We need a small electric rod cylinder for builders of assembly machines who want to press, clamp and lift without compressed air, and to stop anywhere in the stroke. It needs 30 mm of stroke, 1,058 N of push and pull, and 150 mm/s when lightly loaded. At full push 25 mm/s is enough. It must lift 53 kg and return to a position within 0.05 mm. Loads run on the customer's own guide, but allow 50 N sideways at the rod end. The rod may twist 1 degree each way at most and must hold 1 N m.

It has to fit existing brackets. Front and rear faces each take four M6 on a 40 mm square around the rod, and the rod end is a female M8. The underside lies 31 mm from the rod axis, with M6 holes in two rows 30 mm apart at 25, 47 and 75 mm from the front face. In one row there is also a 5 mm dowel hole at 36 and a dowel slot at 61. Customers add their own position switches, made for 4.2 mm round grooves with a 3 mm mouth. Leads aside, keep it within 200 mm long with the rod in, 135 x 70 mm across, and 2.8 kg. The controller is separate: 24 V, 50 W running. Nobody should be able to swap the plugs, and a setter must be able to move the rod with the power off. Expect factory air up to 40 °C, and IP40.

We'll sell 10,000 a year, and I want a works cost below 190 euros without the controller. We have the usual machining, grinding, presswork and assembly, and regular suppliers for castings, forgings, extrusions, plastics, rubber, electronics, coatings and catalogue drive parts.

## Design

**What the brief comes down to**

The rod must push and pull 1,058 N. I also allow for 1,600 N, which I estimate the motor can give briefly. Lifting 53 kg takes 53 x 9.81 = 520 N, so the push rules. The hard limits are the 200 mm length and the cost.

**Getting 1,058 N from a cheap motor**

1. *Screw.* A 4 mm lead needs 1,058 x 0.004 / 2π = 0.67 N m, or about 0.8 N m with losses. At 150 mm/s it turns at 2,250 rpm. An 8 mm lead would double the torque; a 2 mm lead would need 4,500 rpm. A plain trapezoidal screw is cheaper, but at a friction of 0.15 it is about 44% efficient and needs 1.5 N m. So I take a 12 x 4 ball screw, rolled to grade C7 because a ground one works against the cost aim.

2. *Motor.* A NEMA 23 stepper gives this torque without a gearbox, and costs less than a geared servo. Its holding torque is 1.9 N m. I estimate 1.0 N m at 450 rpm, which is 30 mm/s, and 0.2 N m at 2,250 rpm. It has two rotor stacks; one would give about half the torque.

3. *Feedback.* A 250-line wheel gives 1,000 counts a turn, or 0.004 mm at the rod. The wheel sits round the rear shaft end, which is slotted and reachable through the cap, so a screwdriver moves the rod with the power off.

**Fitting it into 200 mm**

4. *Motor beside the body.* In line, the 145.5 mm from the body's rear to the retracted rod end plus 91 mm of motor and encoder make 236.5 mm, before any coupling. Side by side the whole is 178.5 mm. The motor lies opposite the feet, leaving the underside free.

5. *Belt.* Centres of 58.5 mm leave 4.8 mm between motor and body. Two 24-tooth pulleys of 3 mm pitch take a 189 mm belt. With 30 teeth the belt's back would run at 15.1 mm from the centre line, into the body screws' heads, which begin at 15; with 24 it clears them by 2.7 mm. Full push pulls 0.8 / 0.01146 = 70 N and the peak 105 N. Set to 70 N a span, the slack side keeps 17 N at the peak.

6. *Tension.* The motor slides 2 mm on its screws. With both screws out it goes 4.2 mm inward, so the endless belt passes the motor pulley's flange. The screw pulley has no flanges.

**Carrying the thrust**

7. *One bearing for both directions.* A double-row 3200 bearing sits in a turned holder. A threaded ring, M33 x 1 in a web of the belt box, clamps bearing and holder against the body whatever their lengths. Push goes through this thread: 1,600 / (π x 33 x 3.9) = 4 MPa. Four M6 screws then carry 400 N each. Pull goes through the holder straight into the body.

8. *Screw to shaft.* The screw's 8 mm spigot is pressed into a steel connecting shaft and cross-pinned. Pushing loads its shoulder. Pulling loads the spigot at the 4 mm pin hole: 1,600 / 19.9 mm² = 80 MPa. The screw's far end runs free; at most 38 mm lies between collar and nut.

9. *Rear-face mounting.* Pull then passes through the closing plate's M4 screws. The two beside the rod take nearly all of it: 800 / 8.78 = 91 MPa each at the peak.

**Keeping the rod straight and unturned**

10. *Guides.* The rod runs in a bronze bushing and the piston on an acetal ring beside the ball nut. Their centres are 41.5 mm apart with the rod out. A 50 N side load then puts 127 N on the bushing, 0.42 MPa, and 77 N on the ring.

11. *Twist.* Two acetal keys in the piston run in 6.5 mm grooves of the bore. A play of at most 0.25 mm each way at a radius of 21.5 mm is 0.67 degrees. 1 N m at the rod end and the screw's 0.8 N m together put about 43 N on each key. The rod end has 22 mm flats, so a spanner takes the tightening torque.

12. *Stops.* A urethane bumper waits 2 mm beyond each end of the stroke. At the rear one, the ball nut is still 4 mm off the shaft's collar.

**How each piece is made at 10,000 a year**

- Body: 6063-T6 extrusion, 127 mm long, milled, bored to 40 H8 and anodised. The die gives feet, key grooves and switch grooves in one section. A die-cast barrel with 1 degree of draft would open by 4.4 mm over this length.
- Belt box, closing plate and both motor bells: die-cast A380, with 0.4 mm left on machined faces. Cutting such thin-walled shapes from solid would waste machine time and metal, against the cost aim.
- Rod cover, piston, bearing holder and bearing stopper: turned 6061-T6.
- Bushing: turned phosphor bronze.
- Rod: 304 tube, ground and hard-chromed. Socket and connecting shaft: turned free-cutting steel, nickel-plated.
- Motor shaft: turned and ground 303, which doesn't short the rotor magnets.
- Pulleys: extruded toothed 6061 bar, turned. The motor pulley's two flanges are stamped and staked on.
- Keys, bumpers, encoder cap and hood: injection-moulded acetal, TPU, PBT-GF30 and TPE.
- Scraper and grommet: pressed nitrile.
- Encoder board: etched and reflowed FR4.
- Bought: ball screw set, bearings, wound stator, rotor stacks, belt, code wheel, guide ring, ring magnet for the switches, circlip, wave washer, cables with their sleeves and crimp ring, plugs and fasteners.

**Leads**

Two 5 mm cables leave on the side away from the body and end in six-way plugs, whose ribs differ so that each takes only its own socket. A soft hood covers both. A crimp ring behind the motor lead's grommet takes a pull on it. No cable moves with the rod.

**Assembly and service**

1. Press the bushing into the rod cover and add the scraper.
2. Fit ring, magnet and keys to the piston, then rod, front bumper and socket.
3. Press the screw into its shaft, drill and ream both together, and pin them.
4. Add bearing, lock nut, holder, rear bumper, piston and screw pulley.
5. Slide this drive into the body from the rear. Fit cover and circlip in front.
6. Screw on the belt box, then tighten the bearing stopper.
7. Build the motor apart and set it on its pad, slid fully inward. Slip on the belt, put in both motor screws with their nuts, pull the motor out with 140 N and tighten.
8. Close the box, slide the hood over the plugs, home and test.

A belt change needs only the closing plate and the two motor screws out, but a unit bolted by its rear face must first come off its bracket.

**Check against the brief**

- Stroke 30 mm: met, with 34 mm from bumper to bumper.
- Push and pull 1,058 N at 25 mm/s: to be tested; 0.8 N m needed against an estimated 1.0 at 30 mm/s.
- 150 mm/s lightly loaded: to be tested; the estimated 0.2 N m leaves about 260 N.
- Lifting 53 kg: to be tested with the push; it needs 520 N of the 1,058.
- Holding a lifted load when the power fails: missed, as set out below.
- Stopping anywhere and return within 0.05 mm: to be tested; one count is 0.004 mm, but play in nut and bearing and the belt's stretch escape the encoder and must be added up.
- Twist: met when new, 0.67 of the 1 degree allowed; wear may add 0.12 mm of play. Holding 1 N m: met on load, 43 / (17.4 x 1.4) = 1.8 MPa on acetal that yields at about 60; wear to be tested.
- Side load 50 N: met on pressure, 0.42 MPa on bronze and 77 / (40 x 3.4) = 0.57 MPa on acetal, which both bear several; wear to be tested. Until the ring's 0.03 mm play a side is taken up, the screw carries part of it.
- Brackets, rod end and switch grooves: met, with M6 on a 40 mm square at both ends, the underside at 31 mm with its holes as asked, M8, and 4.2 mm grooves with a 3 mm mouth. Whether the ring magnet trips the switches, 7.7 mm away, is to be tested.
- Size: met, 178.5 x 119 x 60 mm within 200 x 135 x 70.
- Mass: about 2.5 kg without the brake, which may add 0.3 kg at most; to be checked once it is chosen. Stator, coils and rotor alone are 570 + 88 + 244 + 30 = 932 g.
- 24 V: met, the stator is wound for it. 50 W running: to be tested; at full push and 25 mm/s the shaft takes 0.8 x 39 = 31 W, and the motor's losses come on top.
- Plugs: met, their ribs lie 3 mm apart.
- Hand movement: met without the brake; with it, the hand release and a screwdriver's reach to the shaft's slot must still be checked.
- 40 °C air: to be tested. I estimate 78 °C at the encoder board, whose parts bear 85.
- IP40: to be tested. The gap round the shaft in the encoder cap is 0.96 mm, barely under the 1 mm test wire, and wider at the shaft's slot; behind it, the code wheel's hub leaves only 0.4 mm under the cap. The hole needs a removable plug, which isn't in the model yet.
- 10,000 a year: the processes suit it; machine and assembly hours have yet to be worked out.
- 190 euros: not costed; prices and hours, brake included, must be summed before release. Stepper, rolled screw, castings and extrusions serve it.

An upright load of up to 53 kg can sink on someone when the power fails. Before release, the motor needs a power-off brake that holds more than 520 x 0.004 / 2π = 0.33 N m and that a setter can free by hand; the model has neither the brake nor its hand release. Its place on the motor shaft beside the encoder and the way out for its wires have to be worked out, and so do its weight, price, current and heat, which come on top of the figures above. Screw and connecting shaft are drilled together, so they are replaced as a pair.

design.py (build123d, millimetres) builds the pieces and their assembly, and ends with product, the parts list, where each made piece names the folder of its shop programs. Its other words: bodies: what moves as one, the first standing still; joins: how the copies of a body hold; joints: a tree, each at 0 in the pose drawn; flexible: thin and springy; stops: copies that meet at the end of a range; couples: gears, screws, belts and cables; cables: drawn only; order: each copy with the way it comes from, and how far; show: about six seconds of the product at work; stands: false if it is held, hung or bolted down; mounted: what a wall, door or bench holds; set: formed after fitting; in_place: wound, tied or threaded where it sits; yearly: how many are made in a year; spec: the ratings, loads, sizes and flows of such a product; drives: what moves each axis; tools: tool points with their payload; unit: two parts of one bought reducer or screw. Part 1 of 3:

FILE: design.py
"""Electric rod actuator, size 40: a parallel stepper drives a 12 x 4 ball screw through a toothed belt; 30 mm stroke."""
import functools
import math

from build123d import *


LOW = (Align.CENTER, Align.CENTER, Align.MIN)
HIGH = (Align.CENTER, Align.CENTER, Align.MAX)

# ---- Axis
STROKE = 30
OVERTRAVEL = 2  # from each end of the stroke to its bumper
LEAD = 4
PUSH = 1058  # newtons
CENTRES = 58.5  # rod axis to motor axis

# ---- Threads and edges
PITCH = {2: 0.4, 3: 0.5, 4: 0.7, 6: 1, 8: 1.25}  # ISO metric coarse
CORE = {2: 1.6, 3: 2.5, 4: 3.3, 6: 5, 8: 6.8}  # tap drills
CLEAR = {2: 2.4, 3: 3.4, 4: 4.5, 6: 6.6}  # clearance holes
FINE = 1  # pitch of all turned threads
RELIEF_W, RELIEF_IN, RELIEF_OUT = 2, 0.4, 1.5  # thread relief: width, over a nut's and under a bolt's diameter
LEAD_IN = 0.5  # chamfer of bores and shaft ends
EDGE = 0.3  # chamfer of small bores and tapped holes
THREAD_START = 0.8  # chamfer at the start of a turned thread

# ---- Die castings
STOCK = 0.4  # left on faces that are machined
DRAFT_OUT = 1.2
DRAFT_IN = 2.5
DRAFT_PIN = 3  # cored holes and low walls
CAST_FILLET = 0.8
WALL = 2.5

# ---- Closing plate and belt box
BOX_L, BOX_W, BOX_R = 118, 60, 4
BOX_X = (BOX_L - BOX_W) / 2  # middle of the box from the rod axis
PLATE_T = 7.5
BOX_H = 16.5
BOX_RIM = 2  # wall at the joint
CEILING = BOX_H - WALL
SEAT_H = 25.5  # joint face to the body's seat
SEAT_BORE_DEPTH = 4
WEB_T, WEB_ROOM_D = 5, 42  # the web below that bore, which the bearing stopper screws into
WEB_Z = SEAT_H - SEAT_BORE_DEPTH - WEB_T
PAD_H = 18.5  # joint face to the motor's seat
PAD_L, PAD_W, PAD_FOOT_R = 57.2, 57, 0.5
PAD_GAP_L, PAD_GAP_DEPTH = 24.5, 6.5
BELT_SLIDE, BELT_TAKE_UP = 2, 0.5  # the motor's whole slide, and the part of it that lies beyond the belt's nominal length
SLOT_X = CENTRES + BELT_TAKE_UP - BELT_SLIDE / 2
PILOT_SLIDE = 4.7  # its slide with the two screws out: 4.2 inward, and the belt passes the pulley's flange at 3.8
PILOT_SLOT_X = CENTRES + BELT_TAKE_UP - PILOT_SLIDE / 2
HEAD_ROOM_D = 7.6  # milled round the motor screws' heads
WIRE_NOTCH_D, WIRE_NOTCH_DEPTH, WIRE_NOTCH_Y = 3, 4, 24  # lets a switch's lead out of its groove
PLATE_SCREW_X, PLATE_SCREW_Y = (0, 2 * BOX_X), 26
PLATE_SCREWS = [(x, side * PLATE_SCREW_Y) for x in PLATE_SCREW_X for side in (-1, 1)]
PLATE_SCREW_L, PLATE_SCREW_TAP, PLATE_SCREW_DRILL = 12, 9.5, 12
RECESS_W, RECESS_DEPTH = (8.6, 12), 3.5  # edge recesses for the screw heads
LUG_D = 7.5  # lugs inside the box
PEGS = [(-25.5, 0), (2 * BOX_X + 25.5, 4)]  # locate the plate; one is off the middle, so that it goes on one way only
PEG_D, PEG_H, PEG_PLAY, PEG_SLOT = 3.5, 2.5, 0.4, 0.6  # the second peg's hole is a slot, for the castings' lengths
MOUNT_SQUARE, MOUNT_DEPTH = 40, 10  # M6 mounting holes at the front and the rear
MOUNT_HOLES = [(sx * MOUNT_SQUARE / 2, sy * MOUNT_SQUARE / 2) for sx, sy in ((1, 1), (-1, 1), (-1, -1), (1, -1))]
MOUNT_BOSS_D, MOUNT_BOSS_H, MOUNT_BOSS_DRILL = 12, 14, 11.5  # the rear holes are blind
PLATE_RIB_W = 2
PLATE_ROOM_R, BOX_ROOM_R = 1.2, 1.6  # upright corners inside

# ---- Body
BODY_L, BODY_W = 127, 51
BARREL_D = 52.5
LOBE_R = (BODY_W - MOUNT_SQUARE) / 2
VALLEY_R, SECTION_R = 2, 0.4
FOOT_X, FOOT_IN, FOOT_OUT = 31, 9.5, 20
SWITCH_X, SWITCH_Y, SWITCH_D, SWITCH_MOUTH, SWITCH_RAIL_X = -14.5, 23, 4.2, 3, -11
BORE_D, BORE_STOCK = 40, 0.3  # H8, bored through; the extrusion leaves so much a side
KEYWAY_W, KEYWAY_R, KEYWAY_ANGLE = 6.5, 22, 45
END_BORE_D = 45
FRONT_BORE_DEPTH, REAR_BORE_DEPTH = 12, 9
GROOVE_D, GROOVE_W, GROOVE_EDGE = 47.5, 1.85, 2  # DIN 472 groove for a 45 bore
MOUNT_DRILL = 13
BODY_SCREW_L, BODY_SCREW_TAP, BODY_SCREW_DRILL = 25, 15.5, 18.5
FOOT_ROW = 15
FOOT_HOLES = (25, 47, 75)  # M6, from the front face
FOOT_TAP, FOOT_DRILL = 8.5, 11
DOWEL_D, DOWEL_DEPTH, DOWEL_AT, DOWEL_SLOT_AT, DOWEL_SLOT_L = 5, 5, 36, 61, 6  # 5 H9 locating hole and slot

# ---- Rod cover, bushing, scraper and circlip
ROD_D = 25
PILOT_PLAY = 0.04  # off the diameter of a spigot that slips in
SLIDE_D = 39.4  # of what stands clear of the bore
COVER_SKIRT_L, COVER_FLANGE_D, COVER_FLANGE_L = 10, 44.7, 8.1  # the skirt centres it in the piston's bore
COVER_L = COVER_SKIRT_L + COVER_FLANGE_L
COVER_LAND_D = 26
BUSH_D, BUSH_L = 29, 13
BUSH_PRESS, BUSH_CLOSE = 0.06, 0.04  # its interference, and how far that closes its bore; the bore is drawn as fitted
SCRAPER_D, SCRAPER_W, SCRAPER_Z = 32, 3, 14  # its groove
SCRAPER_NECK_D, SCRAPER_LIP_H = 28.5, 1.3
SCRAPER_GRIP, SCRAPER_LAND, SCRAPER_HEEL_D = 0.7, 0.8, 26.6  # the lip is so much under the rod
SCRAPER_SEAT = 0.2  # the heel is so much over its groove
CIRCLIP_T, CIRCLIP_LUG, CIRCLIP_B, CIRCLIP_HOLE, CIRCLIP_GAP = 1.75, 6.2, 4.3, 2.5, 7  # DIN 472, 45 x 1.75
CIRCLIP_ANGLE = -100

# ---- Rod, socket and piston
ROD_L = 60.5
ROD_PLAY = 0.07  # off the diameter; hard chrome takes up half of it
ROD_BORE_D, ROD_THREAD_D, ROD_THREAD_L = 19, 20, 16
SPIGOT_L = 14  # M20 x 1 on socket and piston
ROD_PILOT_D, ROD_PILOT_L, ROD_PILOT_DEPTH = 21, 3, 3.5  # at each spigot's root; it centres the rod
CLOSE_PLAY = 0.02  # off the diameter of a pilot that sets run-out
SOCKET_D, SOCKET_H = 24.9, 15
SOCKET_TIP_D, SOCKET_TIP_H = 22.5, 2
SOCKET_FLATS, SOCKET_FLAT_L, SOCKET_ANGLE = 22, 10, -9
SOCKET_TAP, SOCKET_DRILL = 13, 17  # M8
SOCKET_MOUTH = 0.7
PISTON_L, PISTON_BORE_D = 34, 14
NUT_SEAT_DEPTH, NUT_THREAD_L = 16, 11
GUIDE_W, GUIDE_PLAY, GUIDE_GAP = 4, 0.06, 1.5  # the piston's split guide ring; its play is off the bore
GUIDE_GROOVE_D, GUIDE_GROOVE_W, GUIDE_GROOVE_Z = 36.9, 4.15, 2  # groove for a 4 x 1.55 guide ring
MAGNET_D, MAGNET_BORE_D, MAGNET_T, GLUE_GAP = 39, 34, 4, 0.1
KEY_L, KEY_W, KEY_H, KEY_Z, KEY_COUNT = 18, 6, 5, 18.5, 2
KEY_FLOOR_R, KEY_FLOOR_L, KEY_RUN_OUT_D = 16.8, 6, 20  # a keyseat cutter's pocket
KEY_WALL, KEY_DRAFT, KEY_PRESS, KEY_BEVEL_H = 2, 1, 0.1, 2.1
BUMPER_D, BUMPER_T, BUMPER_GRIP = 33, 3, 0.4

# ---- Ball screw and its bearing
SCREW_D, SCREW_L, BALL_D, BALL_CIRCLE_D = 12, 72, 2.5, 12.4
SCREW_SPIGOT_D, SCREW_SPIGOT_L, SCREW_SPIGOT_FIT = 8, 9.5, 0.02  # r6, pressed into the collar
NUT_D, NUT_L, NUT_NOSE_L, NUT_BORE_D, NUT_FLATS, NUT_FLAT_L = 25.5, 24, 10, 12.4, 22, 4.5
RETURN_L, RETURN_W, RETURN_R, RETURN_COUNT, RETURN_Z = 9, 4.5, 7, 3, -15.5  # ball return inserts
PIN_D, PIN_L, PIN_Z, PIN_FIT = 4, 16, 5, 0.01  # below the screw's shoulder; one hole, reamed so much under through collar and spigot once they are pressed together
COLLAR_D, COLLAR_L, COLLAR_BORE_DEPTH = 16, 12, 10
COLLAR_FLATS, COLLAR_FLAT_L = 14, 7  # a spanner holds the shaft here against its nut
JOURNAL_D, JOURNAL_FIT = 10, 0.004  # k5 seats for the 3200 and 6000 bearings
THRUST_D, THRUST_W, THRUST_INNER_D, THRUST_OUTER_BORE_D = 30, 14, 16, 25  # bearing 3200
SHIELD_SET, RACE_BALL_D, RACE_DEPTH = 0.6, 4, 0.8
LOCKNUT_AF, LOCKNUT_H, LOCKNUT_THREAD_L = 16, 5, 6.5  # thin nut M10 x 1
HOLDER_BORE_D = 26.5  # passes over the ball nut
STOPPER_D, STOPPER_L, STOPPER_BORE_D = 33, 6, 25.5  # M33 x 1
STOPPER_SLOT_W, STOPPER_SLOT_DEPTH = 5, 1.5  # for a ring spanner with two tongues
STOPPER_ROOM = 0.5  # the bearing stands so far out of its seat, and the holder so far off the box's web

# ---- Belt drive, 3 mm pitch round tooth (3GT), set to 70 N a span: it pulls 70 N at the rated thrust and 105 N at the peak, so 17 N stay in the slack span
BELT_PITCH, BELT_W, PULLEY_TEETH = 3, 9, 24
BELT_TEETH = round(2 * CENTRES / BELT_PITCH) + PULLEY_TEETH
BELT_BACK, BELT_LAND = 0.8, 0.38  # outside and inside the pitch line
BELT_TOOTH_W, BELT_TOOTH_H = 1.7, 1.15
PITCH_R = PULLEY_TEETH * BELT_PITCH / (2 * math.pi)
PULLEY_D = 2 * (PITCH_R - BELT_LAND)
TOOTH_GAP_W, TOOTH_GAP_DEPTH, TOOTH_TIP_R = 1.9, 1.3, 0.25
PULLEY_L, PULLEY_FACE, PULLEY_HUB_D, PULLEY_HUB_L, PULLEY_BORE_D = 19, 10, 17, 7.5, 8
PULLEY_PLAY = 0.02  # off the shaft
FLANGE_D, FLANGE_BORE_D, FLANGE_T = 24.6, 19, 1
STAKE_D, STAKE_H = 19.8, 0.5  # rim swaged over a flange
SET_SCREW_Z, SET_SCREW_L, SET_SCREW_ANGLES = 3, 5, (0, 90)
FLAT_DEPTH, FLAT_L = 0.5, 6  # on both pulley shafts

# ---- Motor, NEMA 23
MOTOR_W, MOTOR_R, MOTOR_SQUARE, MOTOR_HOLE_D = 56.4, 4, 47.14, 4.5
MOTOR_HOLES = [(sx * MOTOR_SQUARE / 2, sy * MOTOR_SQUARE / 2) for sx, sy in ((1, 1), (-1, 1), (-1, -1), (1, -1))]
MOTOR_SCREWS = MOTOR_HOLES[1::2]
MOTOR_SCREW_L = 16
MOTOR_SPARE_HOLES = MOTOR_HOLES[::2]
MOTOR_HOLE_MOUTH = 0.8  # of the spare holes
NUT_HOLE_D, NUT_POCKET_AF, NUT_POCKET_FROM, NUT_POCKET_R = 4.2, 7.1, 1.6, 0.5  # three low walls behind each nut keep it from turning
MOTOR_PILOT_D, MOTOR_PILOT_H, MOTOR_PILOT_PLAY = 38.1, 1.6, 0.1
SCALLOP_R, SHOULDER_R = 4.4, 3.5
MOTOR_FLANGE_T, FRONT_BELL_L, STATOR_L, REAR_BELL_L = 5, 9, 55, 17
REAR_SEAM_Z, REAR_SEAM_STEP, REAR_EDGE_R = 11.5, 0.1, 2.5
FRONT_SEAM_Z, FRONT_EDGE_R = 4, 0.6
GATE_LAND_X, GATE_LAND_L, GATE_LAND_W, GATE_LAND_H = 11.3, 11.5, 1, 0.2  # two lands along the front bell's seam, where gate and overflow are trimmed
STATOR_SET = 0.2  # the stack lies so far inside the bells
BELL_FLOOR, BELL_ROOM_D, BELL_SPIGOT_H = 3, 49.5, 1.5
FRONT_SEAT_Z, FRONT_HOLE_D, REAR_HOLE_D = 0.5, 21, 8
BEARING_D, BEARING_W, BEARING_INNER_D = 26, 8, 15.1  # bearing 6000
WAVE_D, WAVE_BORE_D, WAVE_T, WAVE_H = 25.6, 21.4, 0.3, 1.4  # 2.5 high when free
TIE_X, TIE_Y = 15, 24
TIE_HOLES = [(sx * TIE_X, sy * TIE_Y) for sx, sy in ((1, 1), (-1, 1), (-1, -1), (1, -1))]
TIE_L, TIE_HEAD_D, TIE_HEAD_DEPTH, TIE_TAP, TIE_DRILL = 70, 6, 3, 10, 12  # M3
STATOR_BORE_D, AIR_GAP, ROTOR_TEETH, TOOTH_SLOT_W, TOOTH_SLOT_DEPTH = 34, 0.1, 50, 1.3, 0.8
POLES, POLE_W, POLE_TEETH, SHOE_R, SHOE_GAP, YOKE_R = 8, 7, 6, 19.5, 1.8, 23.3
COIL_R, COIL_DEPTH, COIL_BUILD, LINER_T = 19.6, 3.2, 3.2, 0.4
INSULATOR_T, INSULATOR_H, INSULATOR_LIP_R, INSULATOR_LIP_W, INSULATOR_RIM_R = 1, 5, 18.4, 11, 24.4
LINK_BOARD_T, TERMINAL_W, TERMINAL_H = 1, 10, 4.5
LEAD_R, LEAD_ANGLE = 20.4, 41  # the motor's cores lie slack along this circle, from this angle to their terminal
ROTOR_HALF_L, ROTOR_MAGNET_D, ROTOR_MAGNET_T, ROTOR_BORE_D = 11, 32, 3, 12
ROTOR_STACKS = 2  # each is two halves and a magnet; the two magnets face each other with like poles
ROTOR_GAP, ROTOR_STOP_D = 0.03, 13.5  # the stack is slid onto a flat and up to a shoulder, with this gap for retaining compound
WHEEL_STOP_D, WHEEL_FIT = 6.2, 0.02  # shoulder and interference of the code wheel
SHAFT_TAIL_D, SHAFT_SLOT_W, SHAFT_SLOT_DEPTH, SHAFT_SUNK = 5, 1, 1.5, 1
SHAFT_SLOT_ANGLE = 80
OUTLET_W, OUTLET_Y, OUTLET_Z, OUTLET_FROM = 8, 10, 8, 17.6  # the motor cable's slot in the rear bell
GROMMET_X, GROMMET_RIM, GROMMET_LIP_T = 24.3, 1.3, 1.5
CRIMP_D, CRIMP_L = 6.6, 2  # the ring that stops the cable behind the grommet

# ---- Encoder
CAP_W, CAP_H, CAP_R, CAP_EDGE_R, CAP_DRAFT = 28, 10, 2, 0.8, 1
CAP_GAP = 0.3  # the rim stands off the bell, so that the posts clamp the board
CAP_WALL, CAP_BOSS_D, CAP_POST_D, CAP_HEAD_FLOOR = 1.5, 6.6, 4.4, 1.2
CAP_HOLE_D, CAP_HEAD_D, CAP_HEAD_DEPTH = 7, 5, 2
CAP_SCREWS = [(6.5, 9.5), (-6.5, -9.5)]
CAP_SCREW_L = 10
CAP_NOTCH_X, CAP_NOTCH_W, CAP_NOTCH_H = 9, 2.5, 0.7
CAP_CABLE_Z = 5
CAP_HOLE_R = 0.4
CAP_FIELD_DEPTH, CAP_FIELD_X, CAP_FIELD_L, CAP_FIELD_W = 0.2, 8.7, 4.5, 12  # sunk fields in its top: a bar and an arc
CAP_ARC_R, CAP_ARC_W, CAP_ARC_FROM, CAP_ARC_TO = 7.3, 2, 75, 250
BOARD_W, BOARD_T, BOARD_R, BOARD_HOLE_D, BOARD_SCREW_D = 24, 1, 1.5, 7, 2.2
BOARD_PAD_D, BOARD_PAD_H = 5, 2
BOARD_WIRE_X, BOARD_WIRE_PITCH, BOARD_WIRES = 7, 1.7, 6
BOARD_WIRE_PLACES = [(BOARD_WIRE_X, (k - (BOARD_WIRES - 1) / 2) * BOARD_WIRE_PITCH) for k in range(BOARD_WIRES)]
WHEEL_D, WHEEL_T, WHEEL_HUB_D, WHEEL_L, WHEEL_LIFT = 15.5, 0.6, 7.5, 1.9, 3.2  # its disc lies so far above the board
WHEEL_LINES, SENSOR_LINES = 250, 150  # to the turn and to the inch
SENSOR_R = WHEEL_LINES * 25.4 / SENSOR_LINES / (2 * math.pi)

# ---- Pigtail
CABLE_D, SLEEVE_D, CUFF_D = 5, 5.8, 6.4
GRIP_D = 5.2  # the cap squeezes the encoder's sleeve and jacket by a tenth
SHRUNK_D, SHRUNK_BORE_D, SHRUNK_CONE_L = 5, 4.1, 4  # the motor's sleeve, shrunk and bonded onto its four cores
SHRUNK_GRIP_D = 4.5  # crimp ring and grommet squeeze it by a tenth
ENCODER_SLEEVE = (5.5, 25, 30, -55)  # straight length, bend radius, bend angle, roll of the bend from straight down
MOTOR_SLEEVE = (6.5, 8, 85, -35)
ENCODER_CUFF_ANGLE, MOTOR_CUFF_L, MOTOR_TAIL_L = 18, 8, 17.5
HOOD_WALL, HOOD_LIP_R = 1, 0.4
HOOD_ROWS = [(0, 20.6, 20.6, 2.2), (26, 20, 20, 2.2), (30, 19.6, 19.7, 2.3), (34, 18.2, 18.5, 2.5), (38, 16.1, 16.9, 3), (42, 13.8, 15.3, 3.5),
             (46, 11.6, 13.7, 4), (50, 10.2, 12.7, 4.3), (54, 9.8, 12.3, 4.4), (63, 9.6, 12.1, 4.4)]  # from the mouth: width, height, corner radius
HOOD_AT, HOOD_ANGLE = (105.5, -195.5), 55.5
ENCODER_ROUTE = [(95, -12, 99.5), (97, -24, 82), (102.5, -38, 68.5), (120, -57, 57.5), (141, -82, 43.5), (151, -107, 30), (151, -120, 21.5), (147.5, -132, 15)]
MOTOR_ROUTE = [(98.5, -13.5, 67.5), (102, -29, 60.5), (112, -46.5, 56), (133.5, -67, 44.5), (146, -94, 30.5), (149.5, -118, 15.5), (147, -131, 9.5)]
CORE_D, MOTOR_CORE_D, MOTOR_CORE_PITCH = 0.8, 1.6, 1.7  # cores of 0.14 and 0.5 square millimetres
PLUG_W, PLUG_H, PLUG_L, PLUG_AT, PLUG_PITCH, PLUG_PIN_D = 7.5, 10, 13, 15, 3, 0.7  # six-way housings of 3 mm pitch

# ---- Heights in the product
BODY_Z = PLATE_T + SEAT_H
FRONT_Z = BODY_Z + BODY_L
COVER_Z = FRONT_Z - FRONT_BORE_DEPTH - COVER_SKIRT_L
ROD_Z = COVER_Z - OVERTRAVEL - BUMPER_T
SOCKET_Z = ROD_Z + ROD_L
PISTON_Z = ROD_Z - PISTON_L
NUT_Z = PISTON_Z + NUT_SEAT_DEPTH
THRUST_Z = BODY_Z - SEAT_BORE_DEPTH
HOLDER_Z = THRUST_Z + STOPPER_ROOM
HOLDER_L = PISTON_Z - BUMPER_T - STROKE - OVERTRAVEL - HOLDER_Z  # the rear bumper meets it with the ball nut 4 clear of the collar
COLLAR_Z = THRUST_Z + THRUST_W
SCREW_Z = COLLAR_Z + COLLAR_L
PULLEY_Z = THRUST_Z - LOCKNUT_THREAD_L - PULLEY_L
BELT_Z = PULLEY_Z + PULLEY_HUB_L + PULLEY_FACE / 2
MOTOR_Z = PLATE_T + PAD_H
STATOR_Z = MOTOR_Z + FRONT_BELL_L
REAR_Z = STATOR_Z + STATOR_L
CAP_Z = REAR_Z + REAR_BELL_L
ROTOR_STACK_L = 2 * ROTOR_HALF_L + ROTOR_MAGNET_T
ROTOR_L = ROTOR_STACKS * ROTOR_STACK_L
ROTOR_Z = STATOR_Z + (STATOR_L - ROTOR_L) / 2
REAR_SEAT_DEPTH = REAR_BELL_L - BELL_FLOOR
FRONT_BEARING_Z = MOTOR_Z + FRONT_SEAT_Z
REAR_BEARING_Z = REAR_Z + REAR_SEAT_DEPTH - WAVE_H - BEARING_W
BOARD_Z = CAP_Z + BOARD_PAD_H
WHEEL_Z = BOARD_Z + BOARD_T + WHEEL_LIFT
SHAFT_L = CAP_Z + CAP_H - SHAFT_SUNK - PULLEY_Z


# ---- Shared features
def tapered(sketch, start, end, angle, radius=0):
    """The sketch, drawn at height start and narrowing by the draft angle to height end, where its edge is rounded."""
    way = 1 if end > start else -1
    with BuildPart(mode=Mode.PRIVATE) as prism:
        extrude(Pos(0, 0, start) * sketch, amount=abs(end - start), dir=(0, 0, way))
        draft(prism.faces().sort_by(Axis.Z)[1:-1], Plane((0, 0, start), z_dir=(0, 0, way)), angle)
        if radius:
            fillet(prism.faces().sort_by(Axis.Z)[-(way > 0)].edges(), radius)
    return prism.part


def half_section(steps):
    """A turned piece's half section from (diameter, height) corners."""
    with BuildSketch(Plane.XZ, mode=Mode.PRIVATE) as section:
        Polygon(*[(d / 2, z) for d, z in steps], align=None)
    return section.sketch


def tapped_hole(size, thread, drilled, mouth=EDGE):
    """What a countersunk, tapped hole takes away below z = 0."""
    below = [(CORE[size], -thread), (CORE[size], -drilled)] if drilled > thread else []
    with BuildPart(mode=Mode.PRIVATE) as hole:
        revolve(half_section([(0, 0), (size + 2 * mouth, 0), (size, -mouth), (size, -thread), *below, (0, -drilled)]), Axis.Z)
    return hole.part


def chamfered_bore(d, depth, mouth=LEAD_IN):
    """What a bore with a lead-in takes away below z = 0."""
    with BuildPart(mode=Mode.PRIVATE) as bore:
        revolve(half_section([(0, 0), (d + 2 * mouth, 0), (d, -mouth), (d, -depth), (0, -depth)]), Axis.Z)
    return bore.part


def disc(d, x=0, y=0):
    with BuildSketch(mode=Mode.PRIVATE) as sketch:
        with Locations((x, y)):
            Circle(d / 2)
    return sketch.sketch


def panel(length, width, radius, x=0, y=0):
    with BuildSketch(mode=Mode.PRIVATE) as sketch:
        with Locations((x, y)):
            RectangleRounded(length, width, radius)
    return sketch.sketch


def tongue(d, x, y, angle):
    """A lug of diameter d about (x, y) that runs out toward angle."""
    with BuildSketch(mode=Mode.PRIVATE) as sketch:
        with Locations(Location((x, y), angle) * Pos(d, 0)):
            SlotCenterToCenter(2 * d, d)
    return sketch.sketch


def corners(sketch):
    """The vertices at which the outline of a sketch in the making kinks."""
    found, tips = [], [(tuple(edge @ end), edge % end) for edge in sketch.edges() for end in (0, 1)]
    for vertex in sketch.vertices():
        at = tuple(vertex)
        ways = [way for tip, way in tips if math.dist(tip, at) < 1e-5]
        if ways[0].cross(ways[1]).length > 0.05:
            found.append(vertex)
    return ShapeList(found)


def under(x, y, z):
    """A place that faces down."""
    return Location((x, y, z), (180, 0, 0))


def slope(angle):
    return math.tan(math.radians(angle))


# ---- Closing plate
def plate_outside():
    """The plate as the cover die forms it, with stock on the rear face."""
    with BuildPart(mode=Mode.PRIVATE) as plate:
        add(tapered(panel(BOX_L, BOX_W, BOX_R, BOX_X), PLATE_T, -STOCK, DRAFT_OUT))
        for x, y in PLATE_SCREWS:
            width = RECESS_W[PLATE_SCREW_X.index(x)] + 2 * (RECESS_DEPTH + STOCK) * slope(DRAFT_IN)
            add(tapered(tongue(width, x, y, math.copysign(90, y)), -STOCK, RECESS_DEPTH, DRAFT_IN), mode=Mode.SUBTRACT)
    return plate.part


def plate_pins():
    """The cover die's pins that core the rear mounting holes."""
    return [tapered(disc(CORE[6] - STOCK, x, y), -STOCK, MOUNT_BOSS_DRILL - STOCK, DRAFT_PIN, CAST_FILLET) for x, y in MOUNT_HOLES]


def plate_casting():
    with BuildSketch(mode=Mode.PRIVATE) as room:  # clears the pulleys' hubs
        add(panel(BOX_L - 2 * WALL, BOX_W - 2 * WALL, BOX_R - WALL, BOX_X))
        for x, y in PLATE_SCREWS:
            add(tongue(RECESS_W[PLATE_SCREW_X.index(x)] + 2 * WALL, x, y, math.copysign(90, y)), mode=Mode.SUBTRACT)
        for x, y in MOUNT_HOLES:
            add(tongue(MOUNT_BOSS_D + 1, x, y, math.copysign(90, y)), mode=Mode.SUBTRACT)
        for x, y in PEGS:
            add(tongue(LUG_D, x, y, 180 * (x < 0)), mode=Mode.SUBTRACT)
        for y in (-1, 1):
            with Locations((-BOX_W / 2, y * MOUNT_SQUARE / 2)):
                Rectangle(BOX_W - MOUNT_SQUARE, MOUNT_BOSS_D + 1, mode=Mode.SUBTRACT)
                Rectangle(BOX_W - MOUNT_SQUARE, y * BOX_W, align=(Align.CENTER, Align.MIN if y > 0 else Align.MAX), mode=Mode.SUBTRACT)
        with Locations((BOX_X + PLATE_RIB_W, 0)):
            Rectangle(PLATE_RIB_W, BOX_W, mode=Mode.SUBTRACT)
        fillet(corners(room), PLATE_ROOM_R)
    with BuildPart(mode=Mode.PRIVATE) as plate:
        add(plate_outside())
        for face in room.faces():
            add(tapered(face, PLATE_T, WALL, DRAFT_PIN, CAST_FILLET), mode=Mode.SUBTRACT)
        for x, y in MOUNT_HOLES:  # bosses for the rear mounting threads
            add(tapered(disc(MOUNT_BOSS_D, x, y), PLATE_T, MOUNT_BOSS_H, DRAFT_PIN, CAST_FILLET))
        add(plate_pins(), mode=Mode.SUBTRACT)
        for x, y in PEGS:
            add(tapered(disc(PEG_D, x, y), PLATE_T, PLATE_T + PEG_H, DRAFT_PIN, EDGE))
        for x, y in PLATE_SCREWS:
            add(tapered(disc(CLEAR[4] + STOCK, x, y), PLATE_T, RECESS_DEPTH, DRAFT_PIN), mode=Mode.SUBTRACT)
    return plate.part


def make_closing_plate():
    with BuildPart() as plate:
        add(plate_casting())
        split(bisect_by=Plane.XY, keep=Keep.TOP)  # the rear mounting face
        with Locations(*[under(x, y, 0) for x, y in MOUNT_HOLES]):  # 4 x M6 on a 40 square
            add(tapped_hole(6, MOUNT_DEPTH, MOUNT_BOSS_DRILL), mode=Mode.SUBTRACT)
    return plate.part


# ---- Belt box
def box_outside():
    """The box as the cover die forms it, with stock on its seats."""
    seat_w = BODY_W + 2 * (SEAT_H - BOX_H) * slope(DRAFT_OUT)
    with BuildSketch(mode=Mode.PRIVATE) as pad:
        add(panel(PAD_L, PAD_W, MOTOR_R, 2 * BOX_X))
        with Locations((2 * BOX_X, -PAD_W / 2), (2 * BOX_X, PAD_W / 2)):
            RectangleRounded(PAD_GAP_L, 2 * PAD_GAP_DEPTH, 1, mode=Mode.SUBTRACT)
    with BuildSketch(mode=Mode.PRIVATE) as opening:
        with Locations((PILOT_SLOT_X, 0)):
            SlotCenterToCenter(PILOT_SLIDE, MOTOR_PILOT_D - STOCK)
    with BuildPart(mode=Mode.PRIVATE) as box:
        add(tapered(panel(BOX_L, BOX_W, BOX_R, BOX_X), -STOCK, BOX_H, DRAFT_OUT, LEAD_IN))
        add(tapered(panel(seat_w, seat_w, LOBE_R), BOX_H, SEAT_H + STOCK, DRAFT_OUT))
        foot = [e for e in box.edges().filter_by_position(Axis.Z, BOX_H - 0.01, BOX_H + 0.01) if max(abs(e.center().X), abs(e.center().Y)) < seat_w / 2 + 0.1]
        fillet(foot, CAST_FILLET)
        add(tapered(pad.sketch, BOX_H, PAD_H + STOCK, DRAFT_PIN))
        top = box.faces().filter_by_position(Axis.Z, BOX_H - 0.01, BOX_H + 0.01).sort_by(SortBy.AREA)[-1]
        fillet(top.inner_wires().sort_by(Axis.X)[-1].edges(), PAD_FOOT_R)
        add(tapered(disc(END_BORE_D - 1.5 * STOCK), SEAT_H + STOCK, SEAT_H - SEAT_BORE_DEPTH + STOCK, DRAFT_PIN, CAST_FILLET), mode=Mode.SUBTRACT)
        add(tapered(disc(STOPPER_D - FINE - STOCK), WEB_Z + WEB_T + STOCK, WEB_Z, DRAFT_PIN), mode=Mode.SUBTRACT)
        add(tapered(opening.sketch, PAD_H + STOCK, CEILING, DRAFT_PIN), mode=Mode.SUBTRACT)
        for x, y in MOUNT_HOLES:
            add(tapered(disc(CLEAR[6] - STOCK, x, y), SEAT_H + STOCK, CEILING, DRAFT_IN), mode=Mode.SUBTRACT)
    return box.part


def box_casting():
    with BuildSketch(mode=Mode.PRIVATE) as room:  # the belt's room
        add(panel(BOX_L - 2 * BOX_RIM, BOX_W - 2 * BOX_RIM, BOX_R - BOX_RIM + STOCK, BOX_X))
        for x, y in PLATE_SCREWS:
            add(tongue(LUG_D, x, y, math.copysign(90, y)), mode=Mode.SUBTRACT)
        for x, y in PEGS:
            add(tongue(LUG_D, x, y, 180 * (x < 0)), mode=Mode.SUBTRACT)
        fillet(corners(room), BOX_ROOM_R)
    with BuildSketch(mode=Mode.PRIVATE) as slot:
        with Locations(PEGS[1]):
            SlotCenterToCenter(PEG_SLOT, PEG_D + PEG_PLAY)
    with BuildPart(mode=Mode.PRIVATE) as box:
        add(box_outside())
        add(tapered(room.sketch, -STOCK, CEILING, DRAFT_IN, CAST_FILLET), mode=Mode.SUBTRACT)
        add(tapered(disc(WEB_ROOM_D), CEILING - CAST_FILLET, WEB_Z, DRAFT_PIN, CAST_FILLET), mode=Mode.SUBTRACT)  # runs on through the lugs' fillets, so that the die draws
        for hole in (disc(PEG_D + PEG_PLAY, *PEGS[0]), slot.sketch):
            add(tapered(hole, -STOCK, PEG_H + 1, DRAFT_PIN, LEAD_IN), mode=Mode.SUBTRACT)
        for x, y in PLATE_SCREWS:
            add(tapered(disc(CORE[4] - EDGE, x, y), -STOCK, PLATE_SCREW_TAP - 2, DRAFT_PIN), mode=Mode.SUBTRACT)
    return box.part


def make_belt_box():
    with BuildPart() as box:
        add(box_casting())
        split(bisect_by=Plane.XY, keep=Keep.TOP)  # the joint face
        split(bisect_by=Plane.XY.offset(SEAT_H), keep=Keep.BOTTOM)  # the body's seat
        with Locations((2 * BOX_X, 0, PAD_H)):  # the motor's seat
            Box(BOX_W, BOX_W, 1, align=LOW, mode=Mode.SUBTRACT)
        with Locations((0, 0, SEAT_H)):  # centres the bearing holder
            add(chamfered_bore(END_BORE_D, SEAT_BORE_DEPTH), mode=Mode.SUBTRACT)
        with Locations(under(0, 0, WEB_Z)):  # M33 x 1 for the bearing stopper
            add(chamfered_bore(STOPPER_D, WEB_T, EDGE), mode=Mode.SUBTRACT)
        with Locations(*[(x, y, SEAT_H) for x, y in MOUNT_HOLES]):
            Hole(CLEAR[6] / 2, SEAT_H - CEILING + 1)
        with BuildSketch(Plane.XY.offset(CEILING)):  # the motor's pilot and screws slide to tighten the belt
            with Locations((PILOT_SLOT_X, 0)):
                SlotCenterToCenter(PILOT_SLIDE, MOTOR_PILOT_D + MOTOR_PILOT_PLAY)
            with Locations(*[(SLOT_X + x, y) for x, y in MOTOR_SCREWS]):
                SlotCenterToCenter(BELT_SLIDE, CLEAR[4])
        extrude(amount=PAD_H - CEILING, mode=Mode.SUBTRACT)
        with BuildSketch():
            with Locations(*[(SLOT_X + x, y) for x, y in MOTOR_SCREWS]):
                SlotCenterToCenter(BELT_SLIDE, HEAD_ROOM_D)
        extrude(amount=CEILING, mode=Mode.SUBTRACT)
        with Locations(*[under(x, y, 0) for x, y in PLATE_SCREWS]):
            add(tapped_hole(4, PLATE_SCREW_TAP, PLATE_SCREW_DRILL), mode=Mode.SUBTRACT)
        with BuildPart(mode=Mode.PRIVATE) as notch:  # below each switch groove
            with BuildSketch(Plane.XY.offset(SEAT_H - WIRE_NOTCH_DEPTH)):
                add(tongue(WIRE_NOTCH_D, SWITCH_X, WIRE_NOTCH_Y, 90))
            extrude(amount=2 * WIRE_NOTCH_DEPTH)
            fillet(notch.faces().sort_by(Axis.Z)[0].edges(), WIRE_NOTCH_D / 2 - 0.01)
            mirror(about=Plane.XZ)
        add(notch.part, mode=Mode.SUBTRACT)
    return box.part


# ---- Body
def body_section():
    with BuildSketch(mode=Mode.PRIVATE) as section:
        Circle(BARREL_D / 2)
        Rectangle(BODY_W, BODY_W, mode=Mode.INTERSECT)
        with Locations(*MOUNT_HOLES):
            Circle(LOBE_R)
        with Locations((-BODY_W / 2, 0)):  # the flat back between the feet
            Rectangle(BODY_W / 4, MOUNT_SQUARE, align=(Align.MIN, Align.CENTER))
        with Locations(*[(-FOOT_X, side * (FOOT_IN + FOOT_OUT) / 2) for side in (-1, 1)]):
            Rectangle(FOOT_X - MOUNT_SQUARE / 2, FOOT_OUT - FOOT_IN, align=(Align.MIN, Align.CENTER))
        with Locations((-MOUNT_SQUARE / 2, 0)):  # rails for the switch grooves
            Rectangle(MOUNT_SQUARE / 2 + SWITCH_RAIL_X, BODY_W, align=(Align.MIN, Align.CENTER))
        fillet([v for v in corners(section) if min(v.X, abs(v.Y)) > BODY_W / 4], VALLEY_R)
        with Locations((SWITCH_X, -SWITCH_Y), (SWITCH_X, SWITCH_Y)):
            Circle(SWITCH_D / 2, mode=Mode.SUBTRACT)
        with Locations((SWITCH_X, -BODY_W / 2), (SWITCH_X, BODY_W / 2)):
            Rectangle(SWITCH_MOUTH, BODY_W - 2 * SWITCH_Y, mode=Mode.SUBTRACT)
        Circle(BORE_D / 2 - BORE_STOCK, mode=Mode.SUBTRACT)
        with PolarLocations(BORE_D / 2, KEY_COUNT, KEYWAY_ANGLE):  # guide the rotation stoppers
            Rectangle(2 * KEYWAY_R - BORE_D, KEYWAY_W, mode=Mode.SUBTRACT)
        fillet(corners(section), SECTION_R)
    return section.sketch


def make_body():
    underside = Plane((-FOOT_X, 0, BODY_L), x_dir=(0, 0, -1), z_dir=(-1, 0, 0))  # x runs back from the front face
    with BuildPart() as body:
        extrude(body_section(), amount=BODY_L)
        with Locations((0, 0, BODY_L)):
            add(chamfered_bore(END_BORE_D, FRONT_BORE_DEPTH), mode=Mode.SUBTRACT)
            with Locations(*MOUNT_HOLES):  # 4 x M6 on a 40 square
                add(tapped_hole(6, MOUNT_DEPTH, MOUNT_DRILL, LEAD_IN), mode=Mode.SUBTRACT)
        with Locations((0, 0, BODY_L - GROOVE_EDGE)):
            Cylinder(GROOVE_D / 2, GROOVE_W, align=HIGH, mode=Mode.SUBTRACT)
        with Locations(under(0, 0, 0)):
            add(chamfered_bore(END_BORE_D, REAR_BORE_DEPTH), mode=Mode.SUBTRACT)
            with Locations(*MOUNT_HOLES):
                add(tapped_hole(6, BODY_SCREW_TAP, BODY_SCREW_DRILL, LEAD_IN), mode=Mode.SUBTRACT)
        revolve(turned(ends(BORE_D, REAR_BORE_DEPTH, BODY_L - FRONT_BORE_DEPTH, -LEAD_IN, -LEAD_IN)), Axis.Z, mode=Mode.SUBTRACT)
        with Locations(underside):  # 6 x M6 in two rows 30 apart
            with Locations(*[(at, side * FOOT_ROW) for at in FOOT_HOLES for side in (-1, 1)]):
                add(tapped_hole(6, FOOT_TAP, FOOT_DRILL), mode=Mode.SUBTRACT)
        with BuildSketch(underside):
            with Locations((DOWEL_AT, FOOT_ROW)):
                Circle(DOWEL_D / 2)
            with Locations((DOWEL_SLOT_AT, FOOT_ROW)):
                SlotOverall(DOWEL_SLOT_L, DOWEL_D)
        extrude(amount=-DOWEL_DEPTH, mode=Mode.SUBTRACT)
    return body.part


# ---- Turned pieces: outside and inside as (diameter, height), from the lower end up
def ends(d, low, high, first=LEAD_IN, last=LEAD_IN):
    """A diameter from low to high with a chamfer at each end; negative chamfers open a bore."""
    start = [(d - 2 * first, low), (d, low + abs(first))] if first else [(d, low)]
    end = [(d, high - abs(last)), (d - 2 * last, high)] if last else [(d, high)]
    return start + end


def turned(outside, inside=None):
    """The half section between an outside and a bore."""
    return half_section(outside + (inside or [(0, outside[0][1]), (0, outside[-1][1])])[::-1])


COVER_OUTSIDE = ends(BORE_D - PILOT_PLAY, 0, COVER_SKIRT_L, last=0) + ends(COVER_FLANGE_D, COVER_SKIRT_L, COVER_L, last=EDGE)
COVER_INSIDE = ends(BUSH_D, 0, BUSH_L, -LEAD_IN, 0) + ends(COVER_LAND_D, BUSH_L, SCRAPER_Z, 0, 0) + ends(SCRAPER_NECK_D, SCRAPER_Z, COVER_L, 0, -EDGE)


def make_rod_cover():
    with BuildPart() as cover:
        revolve(turned(COVER_OUTSIDE, COVER_INSIDE), Axis.Z)
        with Locations((0, 0, SCRAPER_Z)):  # the scraper's groove
            Cylinder(SCRAPER_D / 2, SCRAPER_W, align=LOW, mode=Mode.SUBTRACT)
    return cover.part


BUSH_OUTSIDE = ends(BUSH_D + BUSH_PRESS, 0, BUSH_L, EDGE)
BUSH_INSIDE = ends(ROD_D, 0, BUSH_L, -LEAD_IN, -EDGE)


def make_bushing():
    with BuildPart() as bushing:
        revolve(turned(BUSH_OUTSIDE, BUSH_INSIDE), Axis.Z)
    return bushing.part


SCRAPER_TOP = COVER_L - SCRAPER_Z + SCRAPER_LIP_H
SCRAPER_LIP_D = ROD_D - SCRAPER_GRIP
SCRAPER_OUTSIDE = ends(SCRAPER_D + SCRAPER_SEAT, 0, SCRAPER_W, 0, 0) + ends(SCRAPER_NECK_D, SCRAPER_W, COVER_L - SCRAPER_Z, 0, 0) + [(SCRAPER_LIP_D + 2 * SCRAPER_LAND, SCRAPER_TOP)]
SCRAPER_INSIDE = [(SCRAPER_HEEL_D, 0), (SCRAPER_HEEL_D - EDGE, SCRAPER_W), (SCRAPER_LIP_D, SCRAPER_TOP - EDGE), (SCRAPER_LIP_D, SCRAPER_TOP)]


def make_scraper():
    with BuildPart() as scraper:
        revolve(turned(SCRAPER_OUTSIDE, SCRAPER_INSIDE), Axis.Z)
    return scraper.part


ROD_OUTSIDE = ends(ROD_D - ROD_PLAY, 0, ROD_L, EDGE, EDGE)
ROD_END = ends(ROD_PILOT_D, 0, ROD_PILOT_DEPTH, -LEAD_IN, 0) + ends(ROD_THREAD_D, ROD_PILOT_DEPTH, ROD_THREAD_L, -EDGE, 0) + [(ROD_BORE_D, ROD_THREAD_L)]
ROD_INSIDE = ROD_END + [(d, ROD_L - z) for d, z in ROD_END[::-1]]


def make_rod():
    with BuildPart() as rod:
        revolve(turned(ROD_OUTSIDE, ROD_INSIDE), Axis.Z)  # M20 x 1 in both ends
    return rod.part


def relief(d, z):
    """The ring that a relief groove takes from a bolt of diameter d, from height z up."""
    return turned(ends(d + 1, z, z + RELIEF_W, 0, 0), ends(d - RELIEF_OUT, z, z + RELIEF_W, 0, 0))


SOCKET_RELIEF_Z = -ROD_PILOT_L - RELIEF_W
SOCKET_OUTSIDE = (ends(ROD_THREAD_D, -SPIGOT_L, -ROD_PILOT_L, THREAD_START, 0) + ends(ROD_PILOT_D - CLOSE_PLAY, LEAD_IN - ROD_PILOT_L, 0, 0, 0)
                  + ends(SOCKET_D, 0, SOCKET_H - SOCKET_TIP_H, EDGE, 0) + [(SOCKET_TIP_D, SOCKET_H)])


def make_socket():
    with BuildPart() as socket:
        revolve(turned(SOCKET_OUTSIDE), Axis.Z)
        revolve(relief(ROD_THREAD_D, SOCKET_RELIEF_Z), Axis.Z, mode=Mode.SUBTRACT)
        with BuildSketch(Plane.XY.offset(SOCKET_H)):  # four flats for a 22 spanner
            Circle(SOCKET_D)
            Rectangle(SOCKET_FLATS, SOCKET_FLATS, mode=Mode.SUBTRACT)
        extrude(amount=-SOCKET_FLAT_L, mode=Mode.SUBTRACT)
        with Locations((0, 0, SOCKET_H)):  # M8 x 1.25
            add(tapped_hole(8, SOCKET_TAP, SOCKET_DRILL, SOCKET_MOUTH), mode=Mode.SUBTRACT)
    return socket.part


PISTON_RELIEF_Z = NUT_SEAT_DEPTH + NUT_THREAD_L
PISTON_SPIGOT_Z = PISTON_L + ROD_PILOT_L
PISTON_OUTSIDE = (ends(SLIDE_D, 0, PISTON_L - MAGNET_T, last=EDGE) + ends(MAGNET_BORE_D - GLUE_GAP, PISTON_L - MAGNET_T, PISTON_L, 0, EDGE)
                  + ends(ROD_PILOT_D - CLOSE_PLAY, PISTON_L, PISTON_SPIGOT_Z - LEAD_IN, 0, 0) + ends(ROD_THREAD_D, PISTON_SPIGOT_Z, PISTON_L + SPIGOT_L, 0, THREAD_START))
PISTON_INSIDE = (ends(NUT_D, 0, NUT_SEAT_DEPTH, -LEAD_IN, 0) + ends(ROD_THREAD_D, NUT_SEAT_DEPTH, PISTON_RELIEF_Z, -EDGE, 0)
                 + ends(ROD_THREAD_D + RELIEF_IN, PISTON_RELIEF_Z, PISTON_RELIEF_Z + RELIEF_W, 0, 0) + ends(PISTON_BORE_D, PISTON_RELIEF_Z + RELIEF_W, PISTON_L + SPIGOT_L, 0, 0))


def key_place(number):
    """The floor of a rotation stopper's pocket in the piston; x runs along the rod."""
    return Rot(0, 0, 360 / KEY_COUNT * number) * Location(Plane((KEY_FLOOR_R, 0, KEY_Z), x_dir=(0, 0, 1), z_dir=(1, 0, 0)))


def key_seat():
    """The side view of a rotation stopper's pocket, with its floor at z = 0."""
    with BuildSketch(Plane.XZ, mode=Mode.PRIVATE) as seat:
        with Locations((0, KEY_RUN_OUT_D / 2)):
            SlotCenterToCenter(KEY_FLOOR_L, KEY_RUN_OUT_D)
    return seat.sketch


def make_piston():
    with BuildPart() as piston:
        revolve(turned(PISTON_OUTSIDE, PISTON_INSIDE), Axis.Z)
        revolve(relief(ROD_THREAD_D, PISTON_SPIGOT_Z), Axis.Z, mode=Mode.SUBTRACT)
        with Locations((0, 0, GUIDE_GROOVE_Z)):
            add(ring(BORE_D, GUIDE_GROOVE_D, GUIDE_GROOVE_W), mode=Mode.SUBTRACT)
        for k in range(KEY_COUNT):
            extrude(key_place(k) * key_seat(), amount=KEY_W / 2, both=True, mode=Mode.SUBTRACT)
    return piston.part


def make_guide_ring():  # takes the rod's side load beside the ball nut
    with BuildPart() as guide:
        revolve(turned(ends(BORE_D - GUIDE_PLAY, 0, GUIDE_W, EDGE, EDGE), ends(GUIDE_GROOVE_D, 0, GUIDE_W, 0, 0)), Axis.Z)
        with Locations((0, BORE_D / 2, GUIDE_W / 2)):  # scarf cut
            Box(GUIDE_GAP, 2 * GUIDE_W, 2 * GUIDE_W, rotation=(0, 45, 0), mode=Mode.SUBTRACT)
    return guide.part


def key_core():
    with BuildSketch(mode=Mode.PRIVATE) as core:
        SlotOverall(KEY_L - 2 * KEY_WALL, KEY_W - 2 * KEY_WALL)
    return tapered(core.sketch, 0, KEY_H - KEY_WALL, KEY_DRAFT)


def make_rotation_stopper():
    with BuildPart() as key:
        with BuildSketch(Plane.XZ):  # its ends are bevelled clear of the pocket's run-outs
            half = [(KEY_FLOOR_L / 2, 0), (KEY_L / 2, KEY_BEVEL_H), (KEY_L / 2, KEY_H)]
            Polygon(*half, *[(-x, z) for x, z in half[::-1]], align=None)
        extrude(amount=(KEY_W + KEY_PRESS) / 2, both=True)
        chamfer(key.faces().filter_by(Plane.XZ).edges(), EDGE)
        add(key_core(), mode=Mode.SUBTRACT)
    return key.part


def make_bumper():
    with BuildPart() as bumper:
        Cylinder(BUMPER_D / 2, BUMPER_T, align=LOW)
        Hole((ROD_D - BUMPER_GRIP) / 2)
    return bumper.part


SHAFT_END_Z = PULLEY_Z - COLLAR_Z
SHAFT_STEP_Z = SHAFT_END_Z + PULLEY_L
LOCKNUT_RELIEF_Z = -THRUST_W - 1

def connecting_outside(stock=0):
    return (ends(PULLEY_BORE_D - PULLEY_PLAY, SHAFT_END_Z, SHAFT_STEP_Z, last=0) + ends(JOURNAL_D, SHAFT_STEP_Z, LOCKNUT_RELIEF_Z, LEAD_IN, 0)
            + ends(JOURNAL_D + JOURNAL_FIT + 2 * stock, LOCKNUT_RELIEF_Z + RELIEF_W, 0, 0, 0) + ends(COLLAR_D, 0, COLLAR_L, EDGE, EDGE))


def shaft_flats(z):
    """Two flats for a pulley's set screws, from a shaft's end at height z."""
    with BuildPart(mode=Mode.PRIVATE) as flats:
        with Locations(*[Rot(0, 0, a) * Pos(PULLEY_BORE_D / 2 - FLAT_DEPTH, 0, z) for a in SET_SCREW_ANGLES]):
            Box(PULLEY_BORE_D, PULLEY_BORE_D, FLAT_L, align=(Align.MIN, Align.CENTER, Align.MIN))
    return flats.part


def make_connecting_shaft():
    with BuildPart() as shaft:
        revolve(turned(connecting_outside()), Axis.Z)
        revolve(relief(JOURNAL_D, LOCKNUT_RELIEF_Z), Axis.Z, mode=Mode.SUBTRACT)
        with Locations((0, 0, COLLAR_L)):  # takes the ball screw's spigot
            add(chamfered_bore(SCREW_SPIGOT_D, COLLAR_BORE_DEPTH, EDGE), mode=Mode.SUBTRACT)
        with Locations(Location((0, 0, COLLAR_L - PIN_Z), (0, 90, 0))):
            Cylinder((PIN_D - PIN_FIT) / 2, 2 * COLLAR_D, mode=Mode.SUBTRACT)
        with Locations(*[(0, side * COLLAR_FLATS, COLLAR_L) for side in (-1, 1)]):
            Box(COLLAR_D, COLLAR_FLATS, COLLAR_FLAT_L, align=HIGH, mode=Mode.SUBTRACT)
        add(shaft_flats(SHAFT_END_Z), mode=Mode.SUBTRACT)
    return shaft.part


HOLDER_FLANGE_L = BODY_Z + REAR_BORE_DEPTH - HOLDER_Z
HOLDER_SEAT_L = THRUST_W - STOPPER_ROOM
HOLDER_OUTSIDE = ends(END_BORE_D - PILOT_PLAY, 0, HOLDER_FLANGE_L, last=EDGE) + ends(SLIDE_D, HOLDER_FLANGE_L, HOLDER_L, 0)
HOLDER_INSIDE = ends(THRUST_D, 0, HOLDER_SEAT_L, -LEAD_IN, 0) + ends(HOLDER_BORE_D, HOLDER_SEAT_L, HOLDER_L, 0, -EDGE)


def make_bearing_holder():
    with BuildPart() as holder:
        revolve(turned(HOLDER_OUTSIDE, HOLDER_INSIDE), Axis.Z)
    return holder.part


STOPPER_OUTSIDE = ends(STOPPER_D, 0, STOPPER_L, THREAD_START, THREAD_START)
STOPPER_INSIDE = ends(STOPPER_BORE_D, 0, STOPPER_L, 0, -EDGE)


def make_bearing_stopper():  # screwed through the belt box, it clamps the outer ring into the holder and the holder onto the body
    with BuildPart() as stopper:
        revolve(turned(STOPPER_OUTSIDE, STOPPER_INSIDE), Axis.Z)
        Box(2 * STOPPER_D, STOPPER_SLOT_W, STOPPER_SLOT_DEPTH, align=LOW, mode=Mode.SUBTRACT)
    return stopper.part


# ---- Pulleys and belt
@functools.cache
def pulley_section():
    with BuildSketch(mode=Mode.PRIVATE) as section:
        Circle(PULLEY_D / 2)
        with PolarLocations(PULLEY_D / 2, PULLEY_TEETH):
            SlotOverall(2 * TOOTH_GAP_DEPTH, TOOTH_GAP_W, mode=Mode.SUBTRACT)
        fillet(corners(section), TOOTH_TIP_R)
    return section.sketch


TEETH_TOP = PULLEY_HUB_L + PULLEY_FACE
PULLEY_INSIDE = ends(PULLEY_BORE_D, 0, PULLEY_L, -EDGE, -EDGE)
SCREW_PULLEY_OUTSIDE = ends(PULLEY_HUB_D, 0, PULLEY_HUB_L, EDGE, 0) + ends(PULLEY_HUB_D, TEETH_TOP, PULLEY_L, 0, EDGE)


def motor_pulley_outside(staked):
    """Hub and flange seats. Before staking, the lower seat is longer by its rim's metal; the upper rim is raised from the end face."""
    low, high = PULLEY_HUB_L - FLANGE_T, TEETH_TOP + FLANGE_T
    if staked:
        return (ends(PULLEY_HUB_D, 0, low - STAKE_H, EDGE, 0) + ends(STAKE_D, low - STAKE_H, low, 0, 0) + ends(FLANGE_BORE_D, low, high, 0, 0)
                + ends(STAKE_D, high, high + STAKE_H, 0, 0))
    more = STAKE_H * (STAKE_D ** 2 - FLANGE_BORE_D ** 2) / (FLANGE_BORE_D ** 2 - PULLEY_HUB_D ** 2)
    return ends(PULLEY_HUB_D, 0, low - STAKE_H - more, EDGE, 0) + ends(FLANGE_BORE_D, low - STAKE_H - more, PULLEY_L, 0, 0)


def pulley(outside):
    with BuildPart(mode=Mode.PRIVATE) as wheel:
        extrude(Pos(0, 0, PULLEY_HUB_L) * pulley_section(), amount=PULLEY_FACE)
        revolve(turned(outside), Axis.Z)
        revolve(turned(PULLEY_INSIDE), Axis.Z, mode=Mode.SUBTRACT)
        with Locations(*[Rot(0, 0, a) * Location((0, 0, SET_SCREW_Z), (0, 90, 0)) for a in SET_SCREW_ANGLES]):  # M3
            Cylinder(3 / 2, PULLEY_HUB_D, align=LOW, mode=Mode.SUBTRACT)
    return wheel.part


def make_screw_pulley():  # without flanges, so that the belt slides on
    return pulley(SCREW_PULLEY_OUTSIDE)


def make_motor_pulley():
    return pulley(motor_pulley_outside(staked=True))


def make_pulley_flange():
    with BuildPart() as flange:
        Cylinder(FLANGE_D / 2, FLANGE_T, align=LOW)
        Hole(FLANGE_BORE_D / 2)
    return flange.part


def belt_tooth(number):
    """Where a tooth lies on the belt's land, counted from the top of the motor pulley; x points out of the loop."""
    along, wrap = number * BELT_PITCH, math.pi * PITCH_R
    side, along = divmod(along, CENTRES + wrap)
    x, angle = (CENTRES, 90 - math.degrees(along / PITCH_R)) if along < wrap else (CENTRES + wrap - along, -90)
    return Location((CENTRES * side, 0), 180 * side) * Location((x, 0), angle) * Pos(PULLEY_D / 2, 0)


def make_belt():
    flank, crown = BELT_TOOTH_W / 2 - BELT_TOOTH_H, BELT_TOOTH_W / 2
    corner = lambda number, out, along: (belt_tooth(number) * Pos(out, along)).position
    lands = []
    for k in range(BELT_TEETH):
        lands += [Edge.make_line(corner(k, 0, crown), corner(k, flank, crown)),
                  Edge.make_three_point_arc(corner(k, flank, crown), corner(k, -BELT_TOOTH_H, 0), corner(k, flank, -crown)),
                  Edge.make_line(corner(k, flank, -crown), corner(k, 0, -crown)),
                  Edge.make_line(corner(k, 0, -crown), corner((k + 1) % BELT_TEETH, 0, crown))]
    with BuildPart() as belt:
        with BuildSketch(mode=Mode.PRIVATE) as back:
            with Locations((CENTRES / 2, 0)):
                SlotCenterToCenter(CENTRES, 2 * (PITCH_R + BELT_BACK))
        extrude(Pos(0, 0, -BELT_W / 2) * Face(back.face().outer_wire(), [Wire(lands)]), amount=BELT_W, dir=(0, 0, 1))
    return belt.part


# ---- Ball screw set
def make_ball_screw():
    with BuildPart(mode=Mode.PRIVATE) as track:
        with BuildSketch(Plane.XZ):
            with Locations((BALL_CIRCLE_D / 2, 0)):
                Circle(BALL_D / 2)
        sweep(path=Edge.make_helix(LEAD, LEAD, BALL_CIRCLE_D / 2), is_frenet=True)
    with BuildPart() as screw:
        revolve(turned(ends(SCREW_SPIGOT_D + SCREW_SPIGOT_FIT, -SCREW_SPIGOT_L, 0, last=0) + ends(SCREW_D, 0, SCREW_L, EDGE)), Axis.Z)
        with Locations(Location((0, 0, -PIN_Z), (0, 90, 0))):
            Cylinder((PIN_D - PIN_FIT) / 2, SCREW_D, mode=Mode.SUBTRACT)
        for k in range(1, round(SCREW_L / LEAD) + 1):  # right-hand ball track
            add(Pos(0, 0, k * LEAD - BALL_D / 2) * track.part, mode=Mode.SUBTRACT)
    return screw.part


def return_place(number):
    return Rot(0, 0, 360 / RETURN_COUNT * number) * Location((0, 0, RETURN_Z + number * LEAD * (1 + 1 / RETURN_COUNT)))


def make_ball_return():
    with BuildPart() as insert:
        with BuildSketch(Plane.YZ.offset(RETURN_R)):
            SlotOverall(RETURN_L, RETURN_W, rotation=-30)
        extrude(amount=NUT_D)
        Cylinder((NUT_D - CLOSE_PLAY) / 2, NUT_L, mode=Mode.INTERSECT)
    return insert.part


def make_ball_nut():
    insert = make_ball_return()
    with BuildPart() as nut:
        revolve(turned(ends(NUT_D - CLOSE_PLAY, -NUT_L, 0) + ends(ROD_THREAD_D, 0, NUT_NOSE_L, 0, THREAD_START), ends(NUT_BORE_D, -NUT_L, NUT_NOSE_L, -LEAD_IN, -LEAD_IN)), Axis.Z)
        revolve(relief(ROD_THREAD_D, 0), Axis.Z, mode=Mode.SUBTRACT)
        with Locations(*[(0, side * NUT_FLATS, -NUT_L) for side in (-1, 1)]):
            Box(NUT_D, NUT_FLATS, NUT_FLAT_L, align=LOW, mode=Mode.SUBTRACT)
        with Locations(*[return_place(k) for k in range(RETURN_COUNT)]):
            add(insert, mode=Mode.SUBTRACT)
    return nut.part


# ---- Motor
@functools.cache
def motor_outline():
    with BuildSketch(mode=Mode.PRIVATE) as outline:
        Rectangle(MOTOR_W, MOTOR_W)
        reach = MOTOR_SQUARE - 2 * SCALLOP_R + MOTOR_W / 2
        with GridLocations(reach, reach, 2, 2):  # room for the mounting nuts
            RectangleRounded(MOTOR_W / 2, MOTOR_W / 2, SCALLOP_R, mode=Mode.SUBTRACT)
        fillet(corners(outline), SHOULDER_R)
    return outline.sketch


def bell_inside(bell_end, floor, seat):
    """What the ejector die takes out of a bell that opens toward bell_end: the coils' room and the bearing's cored seat."""
    way = math.copysign(1, bell_end - floor)
    face, tip = bell_end + way * STOCK, bell_end + way * BELL_SPIGOT_H
    boss_d = STATOR_BORE_D + 1.5 * STOCK
    with BuildPart(mode=Mode.PRIVATE) as room:
        lean = 2 * abs(face - floor) * slope(DRAFT_IN)
        near_d = boss_d + 2 * abs(tip - face) * slope(DRAFT_IN)
        revolve(half_section([(near_d, face), (near_d + lean, floor), (BELL_ROOM_D - lean, floor), (BELL_ROOM_D, face)]), Axis.Z)
        fillet(room.faces().sort_by(Axis.Z)[-(way < 0)].edges(), CAST_FILLET)
        add(tapered(disc(BEARING_D - 1.5 * STOCK), tip, seat + way * STOCK, DRAFT_IN - 0.5))
    return tapered(disc(near_d), face, tip, DRAFT_IN), room.part


def bell_machining(bell_end, seat, way):
    """What is cut from a bell's inner side: its face, the spigot that centres it in the stator, and the bearing's seat."""
    with BuildPart(mode=Mode.PRIVATE) as cut:
        revolve(turned(ends(2 * MOTOR_W, 0, BELL_SPIGOT_H, 0, 0), ends(STATOR_BORE_D - PILOT_PLAY, 0, BELL_SPIGOT_H, 0, EDGE)), Axis.Z)
        with Locations((0, 0, BELL_SPIGOT_H)):
            add(chamfered_bore(BEARING_D, abs(bell_end - seat) + BELL_SPIGOT_H))
    return (Pos(0, 0, bell_end) if way > 0 else under(0, 0, bell_end)) * cut.part
